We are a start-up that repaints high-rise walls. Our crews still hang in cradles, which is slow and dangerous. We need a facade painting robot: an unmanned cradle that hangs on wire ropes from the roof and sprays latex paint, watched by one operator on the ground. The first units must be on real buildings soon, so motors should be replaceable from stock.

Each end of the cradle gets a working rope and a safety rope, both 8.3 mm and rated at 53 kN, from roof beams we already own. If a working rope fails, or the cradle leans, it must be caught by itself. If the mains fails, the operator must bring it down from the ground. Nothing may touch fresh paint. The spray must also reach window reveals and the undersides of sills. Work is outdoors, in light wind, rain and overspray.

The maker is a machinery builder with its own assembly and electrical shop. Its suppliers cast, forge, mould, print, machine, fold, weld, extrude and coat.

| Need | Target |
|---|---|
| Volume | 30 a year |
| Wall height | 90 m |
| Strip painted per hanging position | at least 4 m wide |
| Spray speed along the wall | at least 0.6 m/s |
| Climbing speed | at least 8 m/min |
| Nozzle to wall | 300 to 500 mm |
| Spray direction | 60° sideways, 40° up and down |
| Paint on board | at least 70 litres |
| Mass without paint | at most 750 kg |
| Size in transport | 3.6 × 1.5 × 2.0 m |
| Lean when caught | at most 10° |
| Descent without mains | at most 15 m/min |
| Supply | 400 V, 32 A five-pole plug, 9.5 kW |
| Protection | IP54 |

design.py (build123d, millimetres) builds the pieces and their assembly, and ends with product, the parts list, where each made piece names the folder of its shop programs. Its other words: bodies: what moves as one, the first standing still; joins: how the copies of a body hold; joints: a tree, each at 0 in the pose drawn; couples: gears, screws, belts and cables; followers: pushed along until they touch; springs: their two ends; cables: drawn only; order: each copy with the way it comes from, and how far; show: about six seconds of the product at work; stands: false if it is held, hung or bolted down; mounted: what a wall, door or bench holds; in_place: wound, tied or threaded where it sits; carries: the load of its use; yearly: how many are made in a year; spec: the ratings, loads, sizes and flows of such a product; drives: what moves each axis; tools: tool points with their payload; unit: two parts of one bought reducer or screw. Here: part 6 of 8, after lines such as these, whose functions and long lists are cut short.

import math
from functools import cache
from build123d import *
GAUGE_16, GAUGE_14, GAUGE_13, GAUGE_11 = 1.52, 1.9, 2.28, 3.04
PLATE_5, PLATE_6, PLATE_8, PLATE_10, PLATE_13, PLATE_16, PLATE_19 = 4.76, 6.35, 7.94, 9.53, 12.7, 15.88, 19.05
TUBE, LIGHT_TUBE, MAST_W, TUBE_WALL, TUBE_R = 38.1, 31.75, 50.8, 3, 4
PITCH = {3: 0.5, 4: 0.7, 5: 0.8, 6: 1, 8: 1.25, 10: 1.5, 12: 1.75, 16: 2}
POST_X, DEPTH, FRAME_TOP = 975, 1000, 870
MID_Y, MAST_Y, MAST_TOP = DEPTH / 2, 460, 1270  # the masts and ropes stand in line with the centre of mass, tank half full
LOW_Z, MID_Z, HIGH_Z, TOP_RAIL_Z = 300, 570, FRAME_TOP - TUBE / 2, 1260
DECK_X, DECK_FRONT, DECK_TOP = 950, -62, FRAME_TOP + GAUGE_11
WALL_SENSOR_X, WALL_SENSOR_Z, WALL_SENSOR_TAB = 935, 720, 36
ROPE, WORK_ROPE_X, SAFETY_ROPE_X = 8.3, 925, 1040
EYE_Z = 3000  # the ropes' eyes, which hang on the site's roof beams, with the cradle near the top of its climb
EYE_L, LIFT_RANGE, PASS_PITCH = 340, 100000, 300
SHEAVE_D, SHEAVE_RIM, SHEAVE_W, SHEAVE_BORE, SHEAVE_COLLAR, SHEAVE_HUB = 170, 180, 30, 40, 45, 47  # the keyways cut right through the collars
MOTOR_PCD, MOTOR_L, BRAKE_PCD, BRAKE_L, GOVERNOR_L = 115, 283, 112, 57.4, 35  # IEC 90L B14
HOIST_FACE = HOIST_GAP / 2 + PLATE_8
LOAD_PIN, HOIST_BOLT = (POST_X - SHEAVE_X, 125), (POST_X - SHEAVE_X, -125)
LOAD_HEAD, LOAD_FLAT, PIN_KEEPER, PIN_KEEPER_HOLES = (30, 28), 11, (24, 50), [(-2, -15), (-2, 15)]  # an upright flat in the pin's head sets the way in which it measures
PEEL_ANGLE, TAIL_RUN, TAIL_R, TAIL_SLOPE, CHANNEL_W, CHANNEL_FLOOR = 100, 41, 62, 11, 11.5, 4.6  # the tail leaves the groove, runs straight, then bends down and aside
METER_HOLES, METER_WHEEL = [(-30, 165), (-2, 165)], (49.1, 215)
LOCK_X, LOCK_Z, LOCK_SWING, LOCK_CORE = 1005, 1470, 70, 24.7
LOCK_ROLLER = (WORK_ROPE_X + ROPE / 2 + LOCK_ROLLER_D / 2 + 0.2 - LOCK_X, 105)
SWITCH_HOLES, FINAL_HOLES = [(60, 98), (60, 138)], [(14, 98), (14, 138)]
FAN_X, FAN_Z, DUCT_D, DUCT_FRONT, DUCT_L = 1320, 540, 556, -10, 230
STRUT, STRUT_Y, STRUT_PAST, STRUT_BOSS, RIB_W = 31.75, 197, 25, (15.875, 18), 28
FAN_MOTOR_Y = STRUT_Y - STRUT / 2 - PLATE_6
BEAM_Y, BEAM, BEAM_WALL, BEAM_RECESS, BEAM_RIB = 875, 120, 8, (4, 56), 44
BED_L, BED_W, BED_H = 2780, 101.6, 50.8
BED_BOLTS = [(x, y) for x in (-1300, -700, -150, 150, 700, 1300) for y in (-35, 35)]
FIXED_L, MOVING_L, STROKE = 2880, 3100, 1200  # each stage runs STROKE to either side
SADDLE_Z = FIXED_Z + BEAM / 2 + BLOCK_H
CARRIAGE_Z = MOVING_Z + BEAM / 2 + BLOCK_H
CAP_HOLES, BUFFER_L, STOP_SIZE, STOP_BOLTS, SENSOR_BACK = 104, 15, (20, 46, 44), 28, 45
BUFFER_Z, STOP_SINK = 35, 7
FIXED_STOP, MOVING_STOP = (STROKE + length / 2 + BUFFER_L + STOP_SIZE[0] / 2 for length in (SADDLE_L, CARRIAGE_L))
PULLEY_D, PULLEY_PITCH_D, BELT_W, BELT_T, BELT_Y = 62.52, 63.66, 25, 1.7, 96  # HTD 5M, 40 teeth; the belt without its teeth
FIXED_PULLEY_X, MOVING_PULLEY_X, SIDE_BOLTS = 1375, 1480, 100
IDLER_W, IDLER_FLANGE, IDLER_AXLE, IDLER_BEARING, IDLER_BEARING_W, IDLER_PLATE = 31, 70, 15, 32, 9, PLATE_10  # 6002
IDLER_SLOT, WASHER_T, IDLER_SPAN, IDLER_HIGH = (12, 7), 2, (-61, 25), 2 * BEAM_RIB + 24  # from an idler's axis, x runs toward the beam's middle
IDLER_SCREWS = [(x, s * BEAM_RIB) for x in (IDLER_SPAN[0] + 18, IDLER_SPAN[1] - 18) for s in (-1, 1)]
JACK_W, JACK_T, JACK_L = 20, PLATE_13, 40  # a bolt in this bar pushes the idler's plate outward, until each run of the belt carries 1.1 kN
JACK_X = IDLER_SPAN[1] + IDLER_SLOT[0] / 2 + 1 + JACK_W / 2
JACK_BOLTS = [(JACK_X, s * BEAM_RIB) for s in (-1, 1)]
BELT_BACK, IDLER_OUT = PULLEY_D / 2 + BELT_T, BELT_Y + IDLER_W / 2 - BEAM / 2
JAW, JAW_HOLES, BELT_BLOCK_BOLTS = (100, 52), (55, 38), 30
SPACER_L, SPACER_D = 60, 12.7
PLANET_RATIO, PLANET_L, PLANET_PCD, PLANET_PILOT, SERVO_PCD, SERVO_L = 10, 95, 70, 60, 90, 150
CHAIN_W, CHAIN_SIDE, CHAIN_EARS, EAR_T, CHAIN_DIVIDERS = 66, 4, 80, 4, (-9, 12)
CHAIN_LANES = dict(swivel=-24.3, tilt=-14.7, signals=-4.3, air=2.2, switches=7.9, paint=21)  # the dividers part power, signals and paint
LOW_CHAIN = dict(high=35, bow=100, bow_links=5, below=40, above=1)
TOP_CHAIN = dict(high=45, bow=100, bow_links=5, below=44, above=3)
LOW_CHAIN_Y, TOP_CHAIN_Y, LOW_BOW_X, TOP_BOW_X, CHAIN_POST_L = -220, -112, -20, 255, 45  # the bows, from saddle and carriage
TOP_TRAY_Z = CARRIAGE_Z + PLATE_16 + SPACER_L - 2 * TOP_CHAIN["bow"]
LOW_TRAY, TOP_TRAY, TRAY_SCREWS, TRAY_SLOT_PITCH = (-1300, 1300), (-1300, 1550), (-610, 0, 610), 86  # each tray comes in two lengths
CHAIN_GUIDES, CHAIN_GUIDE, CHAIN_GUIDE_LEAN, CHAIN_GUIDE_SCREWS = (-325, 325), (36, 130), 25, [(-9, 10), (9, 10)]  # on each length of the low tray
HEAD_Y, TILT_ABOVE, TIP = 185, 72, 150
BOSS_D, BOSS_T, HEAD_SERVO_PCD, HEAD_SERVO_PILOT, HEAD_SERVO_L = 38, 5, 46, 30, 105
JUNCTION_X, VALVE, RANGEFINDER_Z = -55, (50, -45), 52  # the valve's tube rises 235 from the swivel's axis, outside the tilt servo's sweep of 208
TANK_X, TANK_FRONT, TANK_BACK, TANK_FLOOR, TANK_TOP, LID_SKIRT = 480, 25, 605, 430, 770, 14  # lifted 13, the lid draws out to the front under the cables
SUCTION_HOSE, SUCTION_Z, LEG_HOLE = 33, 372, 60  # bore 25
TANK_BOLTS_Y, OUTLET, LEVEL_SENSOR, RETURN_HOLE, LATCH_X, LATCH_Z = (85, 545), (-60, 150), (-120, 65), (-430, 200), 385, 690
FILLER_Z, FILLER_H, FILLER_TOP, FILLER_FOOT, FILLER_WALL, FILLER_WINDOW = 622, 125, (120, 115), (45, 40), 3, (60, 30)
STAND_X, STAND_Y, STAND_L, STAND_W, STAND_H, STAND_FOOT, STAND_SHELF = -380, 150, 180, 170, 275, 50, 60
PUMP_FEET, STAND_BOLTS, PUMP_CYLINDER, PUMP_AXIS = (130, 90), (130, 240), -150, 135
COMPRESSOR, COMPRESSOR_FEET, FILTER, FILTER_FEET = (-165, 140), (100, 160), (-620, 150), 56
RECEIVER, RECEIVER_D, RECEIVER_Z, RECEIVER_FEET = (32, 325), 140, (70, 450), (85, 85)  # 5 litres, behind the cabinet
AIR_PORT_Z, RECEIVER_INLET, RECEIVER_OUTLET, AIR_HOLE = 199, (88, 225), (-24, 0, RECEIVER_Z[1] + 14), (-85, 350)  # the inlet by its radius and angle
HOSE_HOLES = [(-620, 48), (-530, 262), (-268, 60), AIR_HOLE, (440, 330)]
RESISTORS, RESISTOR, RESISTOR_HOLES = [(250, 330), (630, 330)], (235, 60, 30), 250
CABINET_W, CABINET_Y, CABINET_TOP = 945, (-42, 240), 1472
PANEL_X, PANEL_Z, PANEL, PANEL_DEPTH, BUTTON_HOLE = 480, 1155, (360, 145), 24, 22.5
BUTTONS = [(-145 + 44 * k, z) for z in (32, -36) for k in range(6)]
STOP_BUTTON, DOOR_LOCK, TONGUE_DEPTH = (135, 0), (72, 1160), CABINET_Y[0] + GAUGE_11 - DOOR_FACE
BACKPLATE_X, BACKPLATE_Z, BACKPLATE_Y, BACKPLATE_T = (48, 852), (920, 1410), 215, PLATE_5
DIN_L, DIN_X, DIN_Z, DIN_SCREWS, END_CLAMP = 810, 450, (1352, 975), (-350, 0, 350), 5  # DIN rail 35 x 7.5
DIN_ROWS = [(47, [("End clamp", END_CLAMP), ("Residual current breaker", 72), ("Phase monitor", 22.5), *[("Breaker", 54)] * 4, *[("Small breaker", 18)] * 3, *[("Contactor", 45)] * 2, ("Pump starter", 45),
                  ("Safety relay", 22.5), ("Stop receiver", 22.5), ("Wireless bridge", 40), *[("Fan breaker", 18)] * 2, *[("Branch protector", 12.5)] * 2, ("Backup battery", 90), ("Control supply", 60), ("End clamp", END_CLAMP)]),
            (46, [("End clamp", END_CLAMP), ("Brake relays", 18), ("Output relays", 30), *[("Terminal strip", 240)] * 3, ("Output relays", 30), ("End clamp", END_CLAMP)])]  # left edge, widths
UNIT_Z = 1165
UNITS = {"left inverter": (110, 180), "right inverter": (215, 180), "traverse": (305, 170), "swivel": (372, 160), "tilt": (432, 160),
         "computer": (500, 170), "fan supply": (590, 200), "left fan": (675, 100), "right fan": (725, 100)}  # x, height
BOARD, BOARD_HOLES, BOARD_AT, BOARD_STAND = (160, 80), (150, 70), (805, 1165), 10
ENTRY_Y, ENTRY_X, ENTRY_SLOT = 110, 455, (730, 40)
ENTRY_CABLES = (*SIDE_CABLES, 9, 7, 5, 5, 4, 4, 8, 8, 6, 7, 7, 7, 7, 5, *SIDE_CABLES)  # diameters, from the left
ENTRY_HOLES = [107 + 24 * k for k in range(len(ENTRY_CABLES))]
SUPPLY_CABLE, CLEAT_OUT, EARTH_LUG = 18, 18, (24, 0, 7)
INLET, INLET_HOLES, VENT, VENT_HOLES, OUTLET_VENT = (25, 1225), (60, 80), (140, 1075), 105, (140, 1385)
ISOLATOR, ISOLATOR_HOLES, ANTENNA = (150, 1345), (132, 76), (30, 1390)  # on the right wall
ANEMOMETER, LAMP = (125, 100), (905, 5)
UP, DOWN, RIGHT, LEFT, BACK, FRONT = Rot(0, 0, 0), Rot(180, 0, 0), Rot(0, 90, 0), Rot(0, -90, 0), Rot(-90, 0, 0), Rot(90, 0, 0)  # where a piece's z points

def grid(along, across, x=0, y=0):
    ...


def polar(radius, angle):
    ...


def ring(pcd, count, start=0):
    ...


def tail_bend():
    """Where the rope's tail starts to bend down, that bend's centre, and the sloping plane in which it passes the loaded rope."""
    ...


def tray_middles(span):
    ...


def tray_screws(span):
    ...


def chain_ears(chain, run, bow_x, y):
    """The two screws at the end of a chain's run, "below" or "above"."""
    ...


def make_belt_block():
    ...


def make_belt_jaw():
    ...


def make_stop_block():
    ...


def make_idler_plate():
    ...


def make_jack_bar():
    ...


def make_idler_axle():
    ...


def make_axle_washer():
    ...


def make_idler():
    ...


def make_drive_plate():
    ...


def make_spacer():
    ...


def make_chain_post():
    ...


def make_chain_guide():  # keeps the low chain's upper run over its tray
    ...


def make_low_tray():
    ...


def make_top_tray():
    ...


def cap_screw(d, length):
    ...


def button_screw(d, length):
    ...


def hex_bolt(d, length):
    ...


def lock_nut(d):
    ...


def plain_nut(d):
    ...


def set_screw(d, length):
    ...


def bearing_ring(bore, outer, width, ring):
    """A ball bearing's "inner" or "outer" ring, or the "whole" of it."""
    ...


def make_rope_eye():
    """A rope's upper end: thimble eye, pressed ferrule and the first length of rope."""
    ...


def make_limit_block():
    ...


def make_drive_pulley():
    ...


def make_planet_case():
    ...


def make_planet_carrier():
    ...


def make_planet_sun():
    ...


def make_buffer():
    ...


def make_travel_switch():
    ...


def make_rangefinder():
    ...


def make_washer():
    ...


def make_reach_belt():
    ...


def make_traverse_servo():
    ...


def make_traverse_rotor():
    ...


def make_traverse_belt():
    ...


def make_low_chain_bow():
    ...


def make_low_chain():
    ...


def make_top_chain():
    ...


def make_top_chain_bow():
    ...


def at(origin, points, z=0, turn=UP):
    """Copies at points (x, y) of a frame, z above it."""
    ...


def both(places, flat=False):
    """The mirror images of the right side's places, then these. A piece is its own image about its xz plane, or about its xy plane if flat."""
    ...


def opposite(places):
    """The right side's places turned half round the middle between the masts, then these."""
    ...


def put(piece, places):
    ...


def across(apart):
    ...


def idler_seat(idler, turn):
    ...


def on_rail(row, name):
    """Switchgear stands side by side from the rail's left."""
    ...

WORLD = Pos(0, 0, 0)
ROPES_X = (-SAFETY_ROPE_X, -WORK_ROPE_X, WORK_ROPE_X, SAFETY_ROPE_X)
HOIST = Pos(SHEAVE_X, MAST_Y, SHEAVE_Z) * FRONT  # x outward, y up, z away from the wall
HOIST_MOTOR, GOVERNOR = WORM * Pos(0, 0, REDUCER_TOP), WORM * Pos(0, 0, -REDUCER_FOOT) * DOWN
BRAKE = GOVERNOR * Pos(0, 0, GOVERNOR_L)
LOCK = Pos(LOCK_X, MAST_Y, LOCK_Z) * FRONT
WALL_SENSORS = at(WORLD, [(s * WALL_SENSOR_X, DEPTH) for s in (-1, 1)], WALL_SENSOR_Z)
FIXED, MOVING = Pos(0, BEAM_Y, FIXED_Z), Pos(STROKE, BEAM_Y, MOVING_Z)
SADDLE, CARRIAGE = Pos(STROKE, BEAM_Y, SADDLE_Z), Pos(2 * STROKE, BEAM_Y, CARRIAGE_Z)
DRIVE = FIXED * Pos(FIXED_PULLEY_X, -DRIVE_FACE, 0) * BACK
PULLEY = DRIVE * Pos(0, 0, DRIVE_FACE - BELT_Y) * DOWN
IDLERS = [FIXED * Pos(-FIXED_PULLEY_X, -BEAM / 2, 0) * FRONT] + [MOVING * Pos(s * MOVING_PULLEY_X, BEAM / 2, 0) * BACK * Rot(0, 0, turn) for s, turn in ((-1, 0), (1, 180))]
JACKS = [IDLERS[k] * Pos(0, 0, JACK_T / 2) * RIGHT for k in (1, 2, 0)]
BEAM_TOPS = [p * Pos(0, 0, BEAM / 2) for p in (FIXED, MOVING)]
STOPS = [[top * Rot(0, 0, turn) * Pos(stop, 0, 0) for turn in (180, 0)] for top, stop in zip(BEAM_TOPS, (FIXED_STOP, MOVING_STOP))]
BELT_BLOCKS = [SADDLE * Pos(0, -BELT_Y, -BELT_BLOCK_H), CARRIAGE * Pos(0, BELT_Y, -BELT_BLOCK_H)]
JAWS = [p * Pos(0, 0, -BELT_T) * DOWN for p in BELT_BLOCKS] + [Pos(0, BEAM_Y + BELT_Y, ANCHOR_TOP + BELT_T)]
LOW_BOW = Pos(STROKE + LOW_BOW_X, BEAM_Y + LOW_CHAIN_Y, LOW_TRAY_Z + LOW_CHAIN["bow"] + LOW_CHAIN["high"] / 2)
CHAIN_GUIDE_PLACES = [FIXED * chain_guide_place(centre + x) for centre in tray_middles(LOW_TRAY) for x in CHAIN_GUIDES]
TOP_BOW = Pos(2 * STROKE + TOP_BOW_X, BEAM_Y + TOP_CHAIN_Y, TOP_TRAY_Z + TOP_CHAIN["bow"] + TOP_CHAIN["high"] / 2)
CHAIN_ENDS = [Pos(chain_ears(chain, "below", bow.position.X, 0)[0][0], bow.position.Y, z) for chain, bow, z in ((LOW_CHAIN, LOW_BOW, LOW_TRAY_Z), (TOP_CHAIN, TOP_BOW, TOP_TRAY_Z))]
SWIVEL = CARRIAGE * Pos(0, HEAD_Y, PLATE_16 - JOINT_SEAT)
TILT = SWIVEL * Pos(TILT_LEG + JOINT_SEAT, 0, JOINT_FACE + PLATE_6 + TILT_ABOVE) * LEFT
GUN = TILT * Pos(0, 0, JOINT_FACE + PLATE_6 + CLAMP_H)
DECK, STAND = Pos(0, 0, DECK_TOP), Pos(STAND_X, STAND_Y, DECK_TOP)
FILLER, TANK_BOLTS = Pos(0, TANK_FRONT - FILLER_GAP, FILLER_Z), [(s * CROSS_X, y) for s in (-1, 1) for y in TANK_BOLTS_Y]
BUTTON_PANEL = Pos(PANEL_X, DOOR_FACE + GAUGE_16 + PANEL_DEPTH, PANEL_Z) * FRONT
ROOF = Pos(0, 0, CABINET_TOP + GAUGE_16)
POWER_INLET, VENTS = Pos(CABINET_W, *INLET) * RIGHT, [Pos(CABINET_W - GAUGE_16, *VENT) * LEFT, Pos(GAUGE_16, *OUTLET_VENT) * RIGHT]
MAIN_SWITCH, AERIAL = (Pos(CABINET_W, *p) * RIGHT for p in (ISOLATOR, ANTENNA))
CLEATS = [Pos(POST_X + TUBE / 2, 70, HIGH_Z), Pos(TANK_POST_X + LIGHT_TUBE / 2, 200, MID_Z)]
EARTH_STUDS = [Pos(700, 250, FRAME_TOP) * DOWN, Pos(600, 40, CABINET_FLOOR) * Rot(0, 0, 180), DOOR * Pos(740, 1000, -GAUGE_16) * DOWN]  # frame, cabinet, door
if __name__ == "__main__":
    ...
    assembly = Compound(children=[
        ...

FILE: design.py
        *put(bearing_ring(IDLER_AXLE, IDLER_BEARING, IDLER_BEARING_W, "inner"), [idler_seat(IDLERS[1], UP)]),  # Idler bearing inner
        *put(make_idler_axle(), [IDLERS[1] * Pos(0, 0, IDLER_PLATE)]),  # Idler axle
        *put(make_idler_plate(), [IDLERS[1]]),  # Idler plate
        *put(make_axle_washer(), [IDLERS[1] * Pos(0, 0, IDLER_OUT)]),  # Axle washer
        *put(cap_screw(8, 55), [IDLERS[1] * Pos(0, 0, IDLER_OUT + 3)]),  # Screw M8x55
        *put(make_washer(), at(IDLERS[1], IDLER_SCREWS, IDLER_PLATE)),  # Washer
        *put(cap_screw(5, 20), at(IDLERS[1], IDLER_SCREWS, IDLER_PLATE + WASHER_T)),  # Screw M5x20
        *put(make_idler(), [IDLERS[2] * Pos(0, 0, BELT_Y - BEAM / 2)]),  # Idler
        *put(bearing_ring(IDLER_AXLE, IDLER_BEARING, IDLER_BEARING_W, "outer"), [idler_seat(IDLERS[2], DOWN)]),  # Idler bearing outer
        *put(bearing_ring(IDLER_AXLE, IDLER_BEARING, IDLER_BEARING_W, "inner"), [idler_seat(IDLERS[2], DOWN)]),  # Idler bearing inner
        *put(bearing_ring(IDLER_AXLE, IDLER_BEARING, IDLER_BEARING_W, "outer"), [idler_seat(IDLERS[2], UP)]),  # Idler bearing outer
        *put(bearing_ring(IDLER_AXLE, IDLER_BEARING, IDLER_BEARING_W, "inner"), [idler_seat(IDLERS[2], UP)]),  # Idler bearing inner
        *put(make_idler_axle(), [IDLERS[2] * Pos(0, 0, IDLER_PLATE)]),  # Idler axle
        *put(make_idler_plate(), [IDLERS[2]]),  # Idler plate
        *put(make_axle_washer(), [IDLERS[2] * Pos(0, 0, IDLER_OUT)]),  # Axle washer
        *put(cap_screw(8, 55), [IDLERS[2] * Pos(0, 0, IDLER_OUT + 3)]),  # Screw M8x55
        *put(make_washer(), at(IDLERS[2], IDLER_SCREWS, IDLER_PLATE)),  # Washer
        *put(cap_screw(5, 20), at(IDLERS[2], IDLER_SCREWS, IDLER_PLATE + WASHER_T)),  # Screw M5x20
        *put(make_reach_belt(), [MOVING * Pos(0, BELT_Y, 0)]),  # Reach belt
        *put(make_belt_block(), [BELT_BLOCKS[1]]),  # Belt block
        *put(cap_screw(6, 30), at(CARRIAGE * Pos(0, BELT_Y), across(BELT_BLOCK_BOLTS), PLATE_16)),  # Screw M6x30
        *put(make_belt_jaw(), [JAWS[1]]),  # Belt jaw
        *put(cap_screw(5, 20), at(JAWS[1], grid(*JAW_HOLES), PLATE_6)),  # Screw M5x20
        *put(make_travel_switch(), [STOPS[0][0] * Pos(-SENSOR_BACK, 0, 0)]),  # Travel switch
        *put(cap_screw(3, 20), at(STOPS[0][0] * Pos(-SENSOR_BACK, 0, 0), across(10), 14)),  # Screw M3x20
        *put(make_stop_block(), [STOPS[0][0]]),  # Stop block
        *put(make_buffer(), [STOPS[0][0] * Pos(-STOP_SIZE[0] / 2, 0, BUFFER_Z) * LEFT]),  # Buffer
        *put(cap_screw(6, 45), at(STOPS[0][0], across(STOP_BOLTS), STOP_SIZE[2] - STOP_SINK)),  # Screw M6x45
        *put(make_idler(), [IDLERS[0] * Pos(0, 0, BELT_Y - BEAM / 2)]),  # Idler
        *put(bearing_ring(IDLER_AXLE, IDLER_BEARING, IDLER_BEARING_W, "outer"), [idler_seat(IDLERS[0], DOWN)]),  # Idler bearing outer
        *put(bearing_ring(IDLER_AXLE, IDLER_BEARING, IDLER_BEARING_W, "inner"), [idler_seat(IDLERS[0], DOWN)]),  # Idler bearing inner
        *put(bearing_ring(IDLER_AXLE, IDLER_BEARING, IDLER_BEARING_W, "outer"), [idler_seat(IDLERS[0], UP)]),  # Idler bearing outer
        *put(bearing_ring(IDLER_AXLE, IDLER_BEARING, IDLER_BEARING_W, "inner"), [idler_seat(IDLERS[0], UP)]),  # Idler bearing inner
        *put(make_idler_axle(), [IDLERS[0] * Pos(0, 0, IDLER_PLATE)]),  # Idler axle
        *put(make_idler_plate(), [IDLERS[0]]),  # Idler plate
        *put(make_axle_washer(), [IDLERS[0] * Pos(0, 0, IDLER_OUT)]),  # Axle washer
        *put(cap_screw(8, 55), [IDLERS[0] * Pos(0, 0, IDLER_OUT + 3)]),  # Screw M8x55
        *put(make_washer(), at(IDLERS[0], IDLER_SCREWS, IDLER_PLATE)),  # Washer
        *put(cap_screw(5, 20), at(IDLERS[0], IDLER_SCREWS, IDLER_PLATE + WASHER_T)),  # Screw M5x20
        *put(make_jack_bar(), [IDLERS[k] * Pos(JACK_X, 0) for k in (1, 2, 0)]),  # Jack bar
        *put(hex_bolt(6, 20), [p for k in (1, 2, 0) for p in at(IDLERS[k], JACK_BOLTS, JACK_T)]),  # Bolt M6x20
        *put(plain_nut(6), [jack * Pos(0, 0, JACK_X + JACK_W / 2) for jack in JACKS]),  # Jam nut M6
        *put(hex_bolt(6, JACK_L), [jack * Pos(0, 0, IDLER_SPAN[1] + JACK_L) for jack in JACKS]),  # Bolt M6x40
        *put(make_drive_plate(), [DRIVE]),  # Drive plate
        *put(make_planet_case(), [DRIVE]),  # Planet case
        *put(make_planet_carrier(), [DRIVE]),  # Planet carrier
        *put(make_planet_sun(), [DRIVE]),  # Planet sun
        *put(cap_screw(6, 20), at(DRIVE, ring(PLANET_PCD, 4, 45), PLATE_10)),  # Screw M6x20
        *put(make_drive_pulley(), [PULLEY]),  # Drive pulley
        *put(set_screw(5, 10), [PULLEY * Pos(0, 20, 18.4) * BACK]),  # Set screw M5x10
        *put(make_traverse_servo(), [DRIVE * Pos(0, 0, -PLANET_L)]),  # Traverse servo

        *put(make_traverse_rotor(), [DRIVE * Pos(0, 0, -PLANET_L)]),  # Traverse rotor
        *put(cap_screw(5, 16), at(DRIVE, ring(SERVO_PCD, 4, 45), -PLANET_L - 7, DOWN)),  # Screw M5x16
        *put(make_spacer(), at(DRIVE, grid(SIDE_BOLTS, 2 * BEAM_RIB), PLATE_10)),  # Spacer
        *put(cap_screw(5, 80), at(DRIVE, grid(SIDE_BOLTS, 2 * BEAM_RIB), 0, DOWN)),  # Screw M5x80
        *put(make_traverse_belt(), [FIXED * Pos(0, -BELT_Y, 0)]),  # Traverse belt
        *put(make_belt_block(), [BELT_BLOCKS[0]]),  # Belt block
        *put(cap_screw(6, 30), at(SADDLE * Pos(0, -BELT_Y), across(BELT_BLOCK_BOLTS), PLATE_16)),  # Screw M6x30
        *put(make_belt_jaw(), [JAWS[0]]),  # Belt jaw
        *put(cap_screw(5, 20), at(JAWS[0], grid(*JAW_HOLES), PLATE_6)),  # Screw M5x20
        *put(make_chain_post(), at(SADDLE, chain_ears(LOW_CHAIN, "above", LOW_BOW_X, LOW_CHAIN_Y), PLATE_16)),  # Chain post
        *put(make_low_chain_bow(), [LOW_BOW]),  # Low chain bow
        *put(cap_screw(5, 60), at(SADDLE, chain_ears(LOW_CHAIN, "above", LOW_BOW_X, LOW_CHAIN_Y), PLATE_16 + CHAIN_POST_L + EAR_T)),  # Screw M5x60
        *put(make_low_tray(), [FIXED * Pos(x, 0, 0) for x in tray_middles(LOW_TRAY)]),  # Low tray
        *put(button_screw(5, 10), at(FIXED * FRONT, tray_screws(LOW_TRAY), BEAM / 2 + GAUGE_13)),  # Button screw M5x10
        *put(make_chain_guide(), CHAIN_GUIDE_PLACES),  # Chain guide
        *put(button_screw(5, 12), [p for guide in CHAIN_GUIDE_PLACES for p in at(guide, CHAIN_GUIDE_SCREWS, GAUGE_11)]),  # Button screw M5x12
        *put(lock_nut(5), [p for guide in CHAIN_GUIDE_PLACES for p in at(guide, CHAIN_GUIDE_SCREWS, -GAUGE_13, DOWN)]),  # Nut M5
        *put(make_low_chain(), [LOW_BOW]),  # Low chain
        *put(cap_screw(5, 12), at(CHAIN_ENDS[0], across(CHAIN_EARS), EAR_T)),  # Screw M5x12
        *put(lock_nut(5), at(CHAIN_ENDS[0], across(CHAIN_EARS), -GAUGE_13, DOWN)),  # Nut M5
        *put(make_top_tray(), [MOVING * Pos(x, 0, 0) for x in tray_middles(TOP_TRAY)]),  # Top tray
        *put(button_screw(5, 10), at(MOVING * FRONT, tray_screws(TOP_TRAY), BEAM / 2 + GAUGE_13)),  # Button screw M5x10
        *put(make_top_chain(), [TOP_BOW]),  # Top chain
        *put(cap_screw(5, 12), at(CHAIN_ENDS[1], across(CHAIN_EARS), EAR_T)),  # Screw M5x12
        *put(lock_nut(5), at(CHAIN_ENDS[1], across(CHAIN_EARS), -GAUGE_13, DOWN)),  # Nut M5
        *put(make_spacer(), at(CARRIAGE, chain_ears(TOP_CHAIN, "above", TOP_BOW_X, TOP_CHAIN_Y), PLATE_16)),  # Spacer
        *put(make_top_chain_bow(), [TOP_BOW]),  # Top chain bow
        *put(cap_screw(5, 75), at(CARRIAGE, chain_ears(TOP_CHAIN, "above", TOP_BOW_X, TOP_CHAIN_Y), PLATE_16 + SPACER_L + EAR_T)),  # Screw M5x75
        *put(cap_screw(6, 12), at(Pos(0, BEAM_Y), BED_BOLTS, FRAME_TOP + BED_H - TUBE_WALL, DOWN)),  # Screw M6x12
        *put(make_belt_jaw(), [JAWS[2]]),  # Belt jaw
        *put(cap_screw(5, 16), at(JAWS[2], grid(*JAW_HOLES), PLATE_6)),  # Screw M5x16
        *put(make_rangefinder(), WALL_SENSORS),  # Rangefinder
        *put(cap_screw(3, 8), [p for sensor in WALL_SENSORS for p in at(sensor, across(24), -GAUGE_11, DOWN)]),  # Screw M3x8
        *put(make_rope_eye(), at(WORLD, [(x, MAST_Y) for x in ROPES_X], EYE_Z)),  # Rope eye
        *put(make_limit_block(), both([Pos(SAFETY_ROPE_X, MAST_Y, EYE_Z - EYE_L)])),  # Limit block
    ])


# ---- Product
MILD, STRUCTURAL, HEAT_TREATED, BRONZE = "mild steel S235", "structural steel S355", "alloy steel 42CrMo4", "phosphor bronze"
STAINLESS, HARD_STAINLESS = "stainless steel 304", "stainless steel 420"
ALLOY, SHEET_ALLOY, EXTRUDED, ACETAL = "aluminium 6061-T6", "aluminium 5052-H32", "aluminium 6063-T6", "acetal (POM)"
PINK, BROWN, BLACK, DARK, GREY = "#f03caa paint", "#6d4a2c paint", "#17181a paint", "#3c3f42 paint", "#7d858b paint"
ZINC, BRIGHT, ANODISED, ROPE_GREY = "zinc steel", "aluminium", "black anodised aluminium", "#8c9094 paint"
EAST, WEST, WALL, AWAY, ABOVE, BELOW = [1, 0, 0], [-1, 0, 0], [0, 1, 0], [0, -1, 0], [0, 0, 1], [0, 0, -1]
SIDES = [("left", -1, 1), ("right", 1, 2)]  # name, sign of x, number of the copies
CORNER_NAMES = ["front left", "rear left", "front right", "rear right"]
FAIRLEAD_NAMES = [f"{name} fairlead" for name in ("left rear", "left front", "right front", "right rear")]
ROPE_PER_DEGREE, BELT_PER_DEGREE = math.radians(SHEAVE_D / 2), math.radians(PULLEY_PITCH_D / 2)


def point(place):
    return list(place.position)


def made(folder, material, finish, **more):
    return {"folder": folder, "material": material, "finish": finish, **more}


def bought(name, material, finish, grams, **more):
    return {"bought": name, "material": material, "finish": finish, "grams": grams, **more}


def tapped(d, points, depth, face=WORLD, pitch=None):
    return [{"male": False, "d": d, "pitch": pitch or PITCH[d], "from": point(face * Pos(x, y, 0)), "to": point(face * Pos(x, y, -depth))} for x, y in points]


def stud(d, length, pitch=None):
    return [{"male": True, "d": d, "pitch": pitch or PITCH[d], "from": [0, 0, 0], "to": [0, 0, -length]}]


def run(name, first, last):
    return [f"{name}-{k}" for k in range(first, last + 1)]


def joined(how, copy, *others):
    return [[copy, other, how] for other in others]


def fit(way, travel, *copies):
    return {"put": list(copies), "from": way, "travel": travel}


def steer(path, *copies):
    return {"put": list(copies), "path": path}


def hinge(name, on, place, axis, moves=None, **more):
    return {"name": name, "type": "hinge", "on": on, "moves": moves or name, "at": list(place), "axis": axis, **more}


def sided(s, place):
    x, y, z = place.position
    return [s * x, y, z]


def hoisted(height):
    return {f"{side} sheave": height / ROPE_PER_DEGREE for side, _, _ in SIDES}


def fanned(count):
    return {f"{side} fan": 720 * count for side, _, _ in SIDES}


RUBBER, AIR_TUBE, PAINT_HOSE, TAIL_Z, LANES = "black rubber", "#2f7fe0 plastic", "#202428 plastic", 10, (800, 811, 822)
EARTH, RETURN_Z = "#9bc53d plastic", SADDLE_Z - 40


def cable(d, finish, *runs):
    """A cable along straights between the corners of its runs, each (body, corners). A corner's fourth number is its radius, else 3.5 diameters."""
    corners = [(body, Vector(*p[:3]), p[3] if p[3:] else 3.5 * d) for body, points in runs for p in points]
    ways = [b[1] - a[1] for a, b in zip(corners, corners[1:])]
    room = [way.length * (0.95 if k in (0, len(ways) - 1) else 0.495) for k, way in enumerate(ways)]
    through = [(*corners[0][:2], ways[0])]
    for k, ((body, p, radius), u, v) in enumerate(zip(corners[1:], ways, ways[1:])):
        cut = min(radius * math.tan(math.radians(u.get_angle(v) / 2)), *room[k:k + 2])
        through += [(body, p - u.normalized() * cut, u), (body, p + v.normalized() * cut, v)] if cut > 0.01 else [(body, p, u)]
    return {"d": d, "finish": finish, "through": [[body, list(p), list(way.normalized())] for body, p, way in through + [(*corners[-1][:2], ways[-1])]]}


def working_rope(s):
    """Down from its eye, round the sheave inside the keeper, up the peeler, along the guide's channel past itself, and down as a tail."""
    hoist, (_, centre, slope) = opposite([HOIST])[s > 0], tail_bend()
    turns = [(hoist, Vector(), SHEAVE_D / 2, a) for a in (*range(0, -241, -30), PEEL_ANGLE - 360)] + [(hoist * slope, centre, TAIL_R, a) for a in (PEEL_ANGLE - 10, 60, 30, 0)]
    through = [["ropes", [s * WORK_ROPE_X, MAST_Y, EYE_Z - EYE_L], BELOW], ["cradle", [s * WORK_ROPE_X, MAST_Y, LOCK_Z + LOCK_ROLLER[1]], BELOW]]
    for frame, about, radius, angle in turns:
        place = Plane(frame * Pos(about) * Rot(0, 0, angle) * Pos(radius, 0, 0))
        through.append(["cradle", list(place.origin), list(-place.y_dir)])
    return {"d": ROPE, "finish": ROPE_GREY, "through": through + [["cradle", [*through[-1][1][:2], TAIL_Z], BELOW]]}


def from_terminals(hole, lane):
    """Down from the terminal strips, through a grommet of the entry plate, into a lane under the deck."""
    x = ENTRY_HOLES[hole]
    return [(x, BACKPLATE_Y - 18, DIN_Z[1] - 25), (x, BACKPLATE_Y - 18, DIN_Z[1] - 47), (x, ENTRY_Y, DIN_Z[1] - 72), (x, ENTRY_Y, LANES[lane])]


def under_deck(hole, lane, y, *corners, finish=RUBBER):
    """A cable that runs back to y under the deck, and then by these corners."""
    return cable(ENTRY_CABLES[hole], finish, ("cradle", from_terminals(hole, lane) + [(ENTRY_HOLES[hole], y, LANES[lane]), *corners]))


def side_cables(s, holes):
    """To one side's wall rangefinder, hoist motor, brake, encoder, load pin, rope meter, top limits and fan."""
    low, mid, high = LANES
    x, y, z = HOIST_MOTOR.position
    pin, meter, switch = (p.position for p in (HOIST * Pos(*LOAD_PIN, HOIST_FACE + LOAD_HEAD[1]), HOIST * Pos(*METER_WHEEL, s * (HOIST_FACE + 28)), LOCK * Pos(74, 110, s * 8)))
    side, lead, brake, encoder = MAST_Y - s * 45, FAN_MOTOR_Y - 4.6, BRAKE.position.Z - 40, BRAKE.position.Z - BRAKE_L - 12
    runs = [(0, DEPTH - 80, [(WALL_SENSOR_X, DEPTH - 80, low), (WALL_SENSOR_X, DEPTH - 80, WALL_SENSOR_Z + 16), (WALL_SENSOR_X, DEPTH - 20, WALL_SENSOR_Z + 16)]),
            (1, y, [(556, y, mid), (556, y, z + 107), (x - 134, y, z + 107)]),
            (1, y - 30, [(552, y - 30, mid), (552, y - 30, brake), (630, y, brake), (x - 64, y, brake)]),
            (1, y - 70, [(540, y - 70, mid), (540, y - 70, encoder), (630, y, encoder), (x - 25, y, encoder)]),
            (0, 360, [(pin.X, 360, low), (pin.X, 360, pin.Z), tuple(pin)]),
            (0, meter.Y - s * 50, [(meter.X - 50, meter.Y - s * 50, low), (meter.X, meter.Y - s * 50, meter.Z), tuple(meter)]),
            (2, side, [(1008, side, high), (1008, side, MAST_TOP - 40), (switch.X + 40, side, LOCK_Z - 60), (switch.X + 40, switch.Y, switch.Z), tuple(switch)]),
            (0, STRUT_Y, [(925, STRUT_Y, low), (925, STRUT_Y, FAN_Z), (FAN_X + 64, STRUT_Y, FAN_Z), (FAN_X + 64, STRUT_Y, FAN_Z - 85), (FAN_X, lead, FAN_Z - 85), (FAN_X, lead, FAN_Z - 34)])]
    return [under_deck(hole, lane, back, *[(s * a, b, c) for a, b, c in corners]) for hole, (lane, back, corners) in zip(holes, runs)]


def through_low_chain(lane):
    """From under the deck along the fixed beam, in at the chain's far end, round its bow, and back under the top tray."""
    x, y, z = LOW_BOW.position + Vector(0, CHAIN_LANES[lane], 0)
    r, top_y, under = LOW_CHAIN["bow"], BEAM_Y + TOP_CHAIN_Y + CHAIN_LANES[lane], TOP_TRAY_Z - 12
    return ([(-1400, y, LANES[2], 62), (-1400, y, z - r, 62), (-1280, y, z - r)],
            [(x + r, y, z - r, r), (x + r, y, z + r, r), (x - 150, y, z + r, 150), (x - 350, y, under, 150), (x - 600, top_y, under, 150), (120, top_y, under, 150), (-60, top_y, RETURN_Z, 150)])


def to_head(d, finish, lane, start, turn_x, *ends):
    """Through both chains, and on to turn_x on the carriage."""
    fixed, moving = through_low_chain(lane)
    x, y, z = TOP_BOW.position + Vector(0, CHAIN_LANES[lane], 0)
    r = TOP_CHAIN["bow"]
    return cable(d, finish, ("cradle", start + [(*start[-1][:1], fixed[0][1], LANES[2])] + fixed), ("beam", moving + [(-190, y, RETURN_Z, 52), (-190, y, z - r, 52), (-60, y, z - r)]),
                 ("carriage", [(x + r, y, z - r, r), (x + r, y, z + r, r), (x - 185, y, z + r), (2 * STROKE + turn_x, y, z + r)]), *ends)


def on_head(x, y, z):
    return tuple(CARRIAGE.position + Vector(x, y, z))


def on_beam(k, x, y, z=2.2):
    return point(BEAM_TOPS[k] * Pos(x, y, z))


def travel_switch_leads(k, stop, length):
    """The lead between a beam's two switches, and the corners of the one that leaves by its left end."""
    link = cable(4, RUBBER, (["cradle", "beam"][k], [on_beam(k, s * (stop - SENSOR_BACK - 6), 0) for s in (-1, 1)]))
    x, end = SENSOR_BACK - stop, -length / 2 - 30
    if k == 0:  # past the rail's end and down the wall side
        return link, [on_beam(k, *p) for p in ((end + 42, 68, 5), (end + 42, 27, 5), (x - 12, 27), (x - 12, 9))]
    return link, [on_beam(k, end, -27, -60), on_beam(k, end, -27), on_beam(k, x - 12, -27), on_beam(k, x - 12, -9)]


def in_cabinet(d, *corners, finish="grey plastic"):
    """Corners as (x, distance before the backplate, z)."""
    return cable(d, finish, ("cradle", [(x, BACKPLATE_Y - out, z) for x, out, z in corners]))


def gear_x(name, k=0):
    return on_rail(0, name)[k].position.X


def feed(d, out, source, unit):
    """From a device on the upper rail down into a unit."""
    x, high = UNITS[unit]
    return in_cabinet(d, (source, out, GEAR_FOOT), (source, out, GEAR_FOOT - 22), (x, out, UNIT_Z + high / 2 + 22), (x, out, UNIT_Z + high / 2))


def unit_leads(unit, *diameters):
    """From a unit down to the terminals, side by side."""
    x, high = UNITS[unit]
    return [in_cabinet(d, *[(x + 16 * (k - (len(diameters) - 1) / 2), 22, z) for z in (UNIT_Z - high / 2, DIN_Z[1] + 25)]) for k, d in enumerate(diameters)]


def fan_branch(k, unit):
    """Two cores of 6 mm2 from the fan supply over a breaker to a speed controller."""
    x, high = UNITS["fan supply"]
    breaker, start = gear_x("Fan breaker", k), (x + 16 * k, 130)
    return [in_cabinet(10, (*start, UNIT_Z + high / 2), (*start, GEAR_TOP + 38), (breaker, 30, GEAR_TOP + 38), (breaker, 30, GEAR_TOP)), feed(10, 30, breaker, unit), *unit_leads(unit, 9)]


def earth_lug(k):
    return point(EARTH_STUDS[k] * Pos(*EARTH_LUG))


CHAIN_TOP, GUN_Z = TOP_BOW.position.Z + TOP_CHAIN["bow"] - CARRIAGE_Z, GUN.position.Z - CARRIAGE_Z
GEAR_FOOT, GEAR_TOP, RELAYS_END = DIN_Z[0] - 42.5, DIN_Z[0] + 42.5, DIN_ROWS[1][0] + sum(width for _, width in DIN_ROWS[1][1][:-1])
PUMP_X, PUMP_Z, FILTER_Z, SERVO_PLUG = STAND_X + PUMP_CYLINDER, DECK_TOP + STAND_H, DECK_TOP + 40, (DRIVE * Pos(46, 0, 14 - PLANET_L - SERVO_L)).position
FIXED_LINK, FIXED_LEAD = travel_switch_leads(0, FIXED_STOP, FIXED_L)
MOVING_LINK, MOVING_LEAD = travel_switch_leads(1, MOVING_STOP, MOVING_L)

# Supply rails
#   400 V, 32 A: hanging cable, inlet, isolator on the outer wall, residual-current breaker, two contactors in series that the safety relay holds in.
#     Four C10 breakers feed the two inverters (hoist motors, 3.6 A each), the pump (4.8 A) and the fan supply. Each inverter sheds about 300 W in its resistor on the way down.
#     The pump has a starter of its own, which the computer drops on an empty tank or a loss of pressure; the hoists run on.
#   230 V: three C10 breakers, one on each phase, feed the compressor (2.6 A), the traverse drive (5 A, 15 A peak) with both head drives (1.1 A, 3.3 A peak), and the control supply.
#     Every power cable has an earth core.
#   48 V, 67 A: fan supply; for each fan a 32 A breaker, 6 mm2 leads, a speed controller and the motor (21 A, 33 A peak) with its Hall sensors in the same cable.
#   24 V, 10 A: control supply and backup battery, before the contactors. All of it leaves through the two branch protectors, whose channels each limit and cut their own branch.
#     The first feeds the computer with the wireless bridge (3 A), the stop receiver with the safety relay and the contactors (2 A), and the left and the right hoist brake (2 A each).
#     The second feeds the sensor board (1 A), the cradle's and beams' sensors with the buttons (1 A), the head's junction box with the pilot valve (2 A), and the servos' brakes
#     with the vent fan and, through the output relays, the lamp and the pump's starter (2 A). The thinnest leads, 0.25 mm2, bear 3 A; a chafed one drops only its own channel.
#   Brakes, 24 V: all are fed through an auxiliary contact of each contactor, then each hoist's (1.3 A) through its inverter's brake relay and each servo's through its drive.
#     A stop, a lost supply or a drive's fault closes them without the computer.
#   Hoist encoders go to the inverters, servo encoders to their drives (the head's in the motor cables). Load pins, paint pressure, tank level and wind go to the
#     sensor board, which carries the tilt sensor. Rope meters, travel switches and buttons go to the computer, camera and gun rangefinder by the junction box.
#     So do the two rangefinders on the rear posts: their mean is the distance from the wall and their difference the yaw, which the two fans hold.
#   Stop chain, two channels: the stop button on the door, the receiver of the ground operator's safety radio (its button, or a lost link) and both final switches
#     open the safety relay: the contactors drop, all brakes close and the gun shuts.
#   Each working limit opens only the inverters' "up" input, so the cradle drives down off it. The radio's hold-to-run "down" bridges the final switches, with "up" still blocked.
#   With the supply lost, its hold-to-run "lower" opens the hoist brakes from the battery, each through its own way of the brake relays, and the governors hold the descent to 12 m/min.
#     Computer and tilt sensor run on from the battery: at 1 degree of tilt (the locks bite at 3) the lower side's relay drops, and its brake holds until the cradle is level again.
#     Without the computer, the radio's "lower left" and "lower right" open one brake each. A descent of 100 m takes 0.9 of the battery's 3 Ah. Each brake has a hand release too.
#   Links between neighbours on a DIN rail, and the ties that hold the cables to the frame and to the head, are left off
#   The ropes and the hanging cable run on to the ground, where weights tension the ropes; they end level with the castors
CABLES = [
    working_rope(-1), working_rope(1),
    *[cable(ROPE, ROPE_GREY, ("ropes", [(s * SAFETY_ROPE_X, MAST_Y, EYE_Z - EYE_L)]), ("cradle", [(s * SAFETY_ROPE_X, MAST_Y, z) for z in (LOCK_Z + 200, TAIL_Z)])) for s in (-1, 1)],
    cable(SUPPLY_CABLE, RUBBER, ("cradle", [point(POWER_INLET * Pos(144, 0, 46)), (*point(POWER_INLET * Pos(200, 0, 46)), 130), (*point(CLEATS[0] * Pos(CLEAT_OUT, 0, 90)), 130),
                                            point(CLEATS[0] * Pos(CLEAT_OUT, 0, -76)), (860, 90, 745), *[point(CLEATS[1] * Pos(CLEAT_OUT, 0, z)) for z in (110, TAIL_Z - MID_Z)]])),
    # earth: frame, cabinet and door, each to its own stud
    under_deck(21, 2, 250, (770, 250, LANES[2]), (770, *earth_lug(0)[1:]), earth_lug(0), finish=EARTH),
    cable(5, EARTH, ("cradle", [(530, BACKPLATE_Y - 18, DIN_Z[1] + 25), (530, BACKPLATE_Y - 18, 1030), (530, 40, 1030), (530, *earth_lug(1)[1:]), earth_lug(1)])),
    cable(5, EARTH, ("door", [earth_lug(2), (800, *earth_lug(2)[1:]), (835, -15, 1000)]),
          ("cradle", [(835, 90, 1000), (515, 110, 1035), (515, BACKPLATE_Y - 18, 1035), (515, BACKPLATE_Y - 18, DIN_Z[1] + 25)])),
    cable(2, ROPE_GREY, ("cradle", [point(FILLER * Pos(*p)) for p in ((30, -70, FILLER_H + 12), (150, -70, FILLER_H + 12), (108, -40, 75), (108, -9, 75))])),  # tethers the filler's lid
    *side_cables(-1, range(0, 8)), *side_cables(1, range(22, 30)),
    *[cable(4, RUBBER, ("cradle", [point(lock * Pos(x, 118, 12)) for x in (FINAL_HOLES[0][0] + 14, SWITCH_HOLES[0][0] - 14)])) for lock in opposite([LOCK])],
    under_deck(8, 1, 190, (-200, 190, LANES[1]), (-272, 54, LANES[1]), (-272, 54, 1150), (-272, 5, PUMP_Z + PUMP_AXIS), (-95, 5, PUMP_Z + PUMP_AXIS), (-95, STAND_Y - 81, PUMP_Z + PUMP_AXIS)),
    under_deck(9, 2, 175, (-180, 175, LANES[2]), (-266, 70, LANES[2]), (-266, 70, DECK_TOP + 84), (COMPRESSOR[0] - 65, 70, DECK_TOP + 84)),
    under_deck(10, 0, 215, (-630, 215, LANES[0]), (-630, 48, LANES[0]), (-630, 48, FILTER_Z), (-673, 90, FILTER_Z), (-673, FILTER[1], FILTER_Z), (FILTER[0] - 36, FILTER[1], FILTER_Z)),
    under_deck(11, 2, LEVEL_SENSOR[1], (*LEVEL_SENSOR, LANES[2]), (*LEVEL_SENSOR, TANK_TOP + GAUGE_16 + 14)),
    *[under_deck(hole, 2, y, (1480, y, LANES[2]), (1480, SERVO_PLUG.Y, SERVO_PLUG.Z + dz - 90), (1480, SERVO_PLUG.Y, SERVO_PLUG.Z + dz), (SERVO_PLUG.X, SERVO_PLUG.Y, SERVO_PLUG.Z + dz))
      for hole, y, dz in ((17, 810, 8), (18, 800, -8))],
    *[under_deck(hole, 2, y + s * 10, (HOSE_HOLES[-1][0], y + s * 10, LANES[2]), (HOSE_HOLES[-1][0], y + s * 10, DECK_TOP + 16), (x - s * RESISTOR[0] / 2, y + s * 10, DECK_TOP + 16))
      for hole, s, (x, y) in zip((19, 20), (-1, 1), RESISTORS)],
    FIXED_LINK, under_deck(12, 2, FIXED_LEAD[0][1], (*FIXED_LEAD[0][:2], LANES[2]), *FIXED_LEAD),
    MOVING_LINK, cable(4, RUBBER, ("cradle", from_terminals(13, 2) + [(ENTRY_HOLES[13], BEAM_Y + LOW_CHAIN_Y + CHAIN_LANES["switches"], LANES[2])] + through_low_chain("switches")[0]),
                       ("beam", through_low_chain("switches")[1] + [(MOVING_LEAD[0][0], BEAM_Y + TOP_CHAIN_Y + CHAIN_LANES["switches"], RETURN_Z)] + MOVING_LEAD)),
    # swivel servo, tilt servo and signals
    to_head(8, "#e8761e plastic", "swivel", from_terminals(14, 2), -130, ("carriage", [on_head(-130, 250, 40), on_head(-60, 270, -121), on_head(90, 270, -121), on_head(90, HEAD_Y, -121), point(SWIVEL * Pos(26, 0, 14 - HEAD_SERVO_L))])),
    to_head(8, "#e8761e plastic", "tilt", from_terminals(15, 2), -35, ("carriage", [on_head(0, 0, 215)]), ("swivel", [on_head(100, 130, 230), on_head(193.35, HEAD_Y, 230), point(TILT * Pos(26, 0, 14 - HEAD_SERVO_L))])),
    to_head(6, RUBBER, "signals", from_terminals(16, 2), JUNCTION_X - 12, ("carriage", [on_head(JUNCTION_X - 12, -10, CHAIN_TOP), on_head(JUNCTION_X - 12, -10, PLATE_16 + 30)])),
    cable(4, RUBBER, ("carriage", [on_head(x, y, PLATE_16 + 16) for x, y in ((JUNCTION_X + 28, 0), (0, 0), (0, VALVE[1]), (VALVE[0] - 25, VALVE[1]))])),
    *[cable(4, RUBBER, ("carriage", [on_head(JUNCTION_X + dx, 10, PLATE_16 + 30), on_head(JUNCTION_X + dx, 10, high)]), ("gun", [on_head(-43, 90, GUN_Z + up), on_head(-43, HEAD_Y - back, GUN_Z + up)]))
      for dx, high, up, back in ((-12, 170, 0, 21), (12, 215, RANGEFINDER_Z, 20))],
    # paint: tank, pump, filter, gun, and the priming return; hose unions 1/4 NPSM. At 1 Pa s the suction line loses 12 kPa, and 24 on the intake stroke
    cable(SUCTION_HOSE, "clear", ("cradle", [(OUTLET[0] - 130, OUTLET[1], SUCTION_Z), (-580, STAND_Y, SUCTION_Z), (-580, STAND_Y, 680), (PUMP_X, STAND_Y, 790), (PUMP_X, STAND_Y, PUMP_Z - 190)])),
    cable(12, PAINT_HOSE, ("cradle", [(PUMP_X - 50, STAND_Y, PUMP_Z - 40), (FILTER[0], STAND_Y, PUMP_Z - 40), (*FILTER, DECK_TOP + 172)])),
    cable(8, "clear", ("cradle", [(FILTER[0] + 19, FILTER[1], FILTER_Z), (-565, FILTER[1], FILTER_Z), (-530, 262, FILTER_Z), (-530, 262, 845), (*RETURN_HOLE, 845), (*RETURN_HOLE, TANK_TOP - 60)])),
    to_head(12, PAINT_HOSE, "paint", [(FILTER[0], FILTER[1] - 34, FILTER_Z), (FILTER[0] + 4, 48, FILTER_Z), (FILTER[0] + 4, 48, LANES[2])], 5, ("carriage", [on_head(-20, 30, 250)]),
            ("gun", [on_head(0, HEAD_Y + 68, GUN_Z + 125), point(GUN * Pos(26, 68, 0))])),
    # air: compressor, receiver, pilot valve, gun. Between 7 and 5.5 bar the receiver opens the gun some 75 times, so the compressor starts 7 times an hour
    cable(10, PAINT_HOSE, ("cradle", [(COMPRESSOR[0] + 42, COMPRESSOR[1] + 75, DECK_TOP + AIR_PORT_Z),
                                      *[point(DECK * Pos(*RECEIVER) * Pos(*polar(RECEIVER_INLET[0] + out, RECEIVER_INLET[1]), AIR_PORT_Z)) for out in (68, 0)]])),
    to_head(5, AIR_TUBE, "air", [*[point(DECK * Pos(*RECEIVER) * Pos(RECEIVER_OUTLET) * Pos(-out, 0)) for out in (0, 40)], (*AIR_HOLE, DECK_TOP + RECEIVER_OUTLET[2]), (*AIR_HOLE, LANES[2])],
            VALVE[0] - 15, ("carriage", [on_head(VALVE[0] - 15, y, PLATE_16 + 14) for y in (TOP_CHAIN_Y + CHAIN_LANES["air"], VALVE[1] - 15)])),
    cable(6, AIR_TUBE, ("carriage", [on_head(*VALVE, PLATE_16 + 46), (*on_head(*VALVE, 285), 70)]), ("gun", [(*on_head(0, HEAD_Y - 47, 285), 70), point(GUN * Pos(30, -47, 0))])),
    # in the cabinet
    cable(12, RUBBER, ("cradle", [point(POWER_INLET * Pos(0, 0, -14)), (880, *INLET), (880, ISOLATOR[0] - 9, ISOLATOR[1]), point(MAIN_SWITCH * Pos(0, -9, -14))])),
    cable(12, RUBBER, ("cradle", [point(MAIN_SWITCH * Pos(0, 9, -14)), (865, ISOLATOR[0] + 9, ISOLATOR[1]), (865, ISOLATOR[0] + 9, 1450), *[(gear_x("Residual current breaker"), BACKPLATE_Y - 30, z) for z in (1450, GEAR_TOP)]])),
    *[cable(3, RUBBER, ("cradle", [point(AERIAL * Pos(0, dy, -14)), (880, ANTENNA[0] + dy, ANTENNA[1]), (880, 100 + dy, 1460), (gear_x(radio), 100 + dy, 1460), *[(gear_x(radio), BACKPLATE_Y - 18, z) for z in (1460, GEAR_TOP)]]))
      for dy, radio in ((-3, "Stop receiver"), (3, "Wireless bridge"))],
    feed(7, 20, gear_x("Breaker", 0), "left inverter"), feed(7, 20, gear_x("Breaker", 1), "right inverter"), feed(7, 46, gear_x("Breaker", 3), "fan supply"),
    *[feed(6, out, gear_x("Small breaker", 1), unit) for out, unit in ((14, "traverse"), (22, "swivel"), (30, "tilt"))], feed(5, 14, gear_x("Branch protector"), "computer"),
    *unit_leads("left inverter", 9, 7, 5), *unit_leads("right inverter", 9, 7, 5), *unit_leads("traverse", 7, 7), *unit_leads("swivel", 8), *unit_leads("tilt", 8), *unit_leads("computer", 6, 6),
    *fan_branch(0, "left fan"), *fan_branch(1, "right fan"),
    *[in_cabinet(d, (source, out, GEAR_FOOT), (source, out, GEAR_FOOT - 12), (x, out, GEAR_FOOT - 40), (x, out, 1050), (x, 22, 1020), (x, 22, DIN_Z[1] + 25))
      for d, source, out, x in ((7, gear_x("Pump starter"), 38, 535), (6, gear_x("Small breaker"), 38, 402), (5, gear_x("Stop receiver"), 38, 647),  # the last goes on to the brake relays
                                (6, gear_x("Branch protector", 0), 48, 751), (6, gear_x("Branch protector", 1), 40, 759))],
    in_cabinet(5, (BOARD_AT[0], 14.2, BOARD_AT[1] - 78), (BOARD_AT[0], 14.2, DIN_Z[1] + 25)),
    in_cabinet(4, (CABINET_W - 39.5, 25, VENT[1] - 40), (870, 25, VENT[1] - 40), (870, 42, DIN_Z[1]), (RELAYS_END, 42, DIN_Z[1])),
    cable(5, RUBBER, ("cradle", [point(ROOF * Pos(*ANEMOMETER, -14)), (*ANEMOMETER, 1425), (250, 75, 1425), (835, 75, 1425), (835, 75, 1290), (815, BACKPLATE_Y - 14.2, 1280), (815, BACKPLATE_Y - 14.2, BOARD_AT[1] + 78)])),
    cable(5, RUBBER, ("cradle", [point(ROOF * Pos(*LAMP, -14)), (*LAMP, 1400), (890, 70, 1100), (880, 70, DIN_Z[1] - 20), (870, BACKPLATE_Y - 40, DIN_Z[1] - 20), (RELAYS_END, BACKPLATE_Y - 40, DIN_Z[1] - 20)])),
    *[cable(5, "grey plastic", ("door", [point(BUTTON_PANEL * Pos(x + dx, z - 6, GAUGE_16 - out)) for x, dx, out in ((a, 6, 42), (a, 6, 59), (b, -6, 59), (b, -6, 42))]))  # the buttons' bus
      for (a, z), (b, row) in zip(BUTTONS, BUTTONS[1:]) if z == row],
    *[cable(6, "grey plastic", ("door", [point(BUTTON_PANEL * Pos(x, z, GAUGE_16 - 42)), (PANEL_X + x, 39, PANEL_Z + z), (760, 39, PANEL_Z + z), (835, -15, 1090 + z)]),
            ("cradle", [(835, 90, 1040), (end, 110, 1045), (end, BACKPLATE_Y - 18, 1045), (end, BACKPLATE_Y - 18, DIN_Z[1] + 25)]))
      for (x, z), end in ((BUTTONS[0], 545), (BUTTONS[6], 560), (STOP_BUTTON, 575))],
]

product = {
    "name": "Facade painting robot",
    "yearly": 30,
    "pieces": {
        "Corner post": made("corner_post", MILD, PINK),
        "Long rail": made("long_rail", MILD, PINK),
        "End rail": made("end_rail", MILD, PINK),
        "Rear end rail": made("rear_end_rail", MILD, PINK),
        "Mast": made("mast", MILD, PINK),
        "Pin bush": made("pin_bush", MILD, PINK),
        "Bolt bush": made("bolt_bush", MILD, PINK),
        "Foot plate": made("foot_plate", MILD, PINK),
        "Post cap": made("post_cap", MILD, PINK),
        "Cross member": made("cross_member", MILD, PINK),
        "Short post": made("short_post", MILD, PINK),
        "Gate post": made("gate_post", MILD, PINK),
        "Tank rail": made("tank_rail", MILD, PINK),
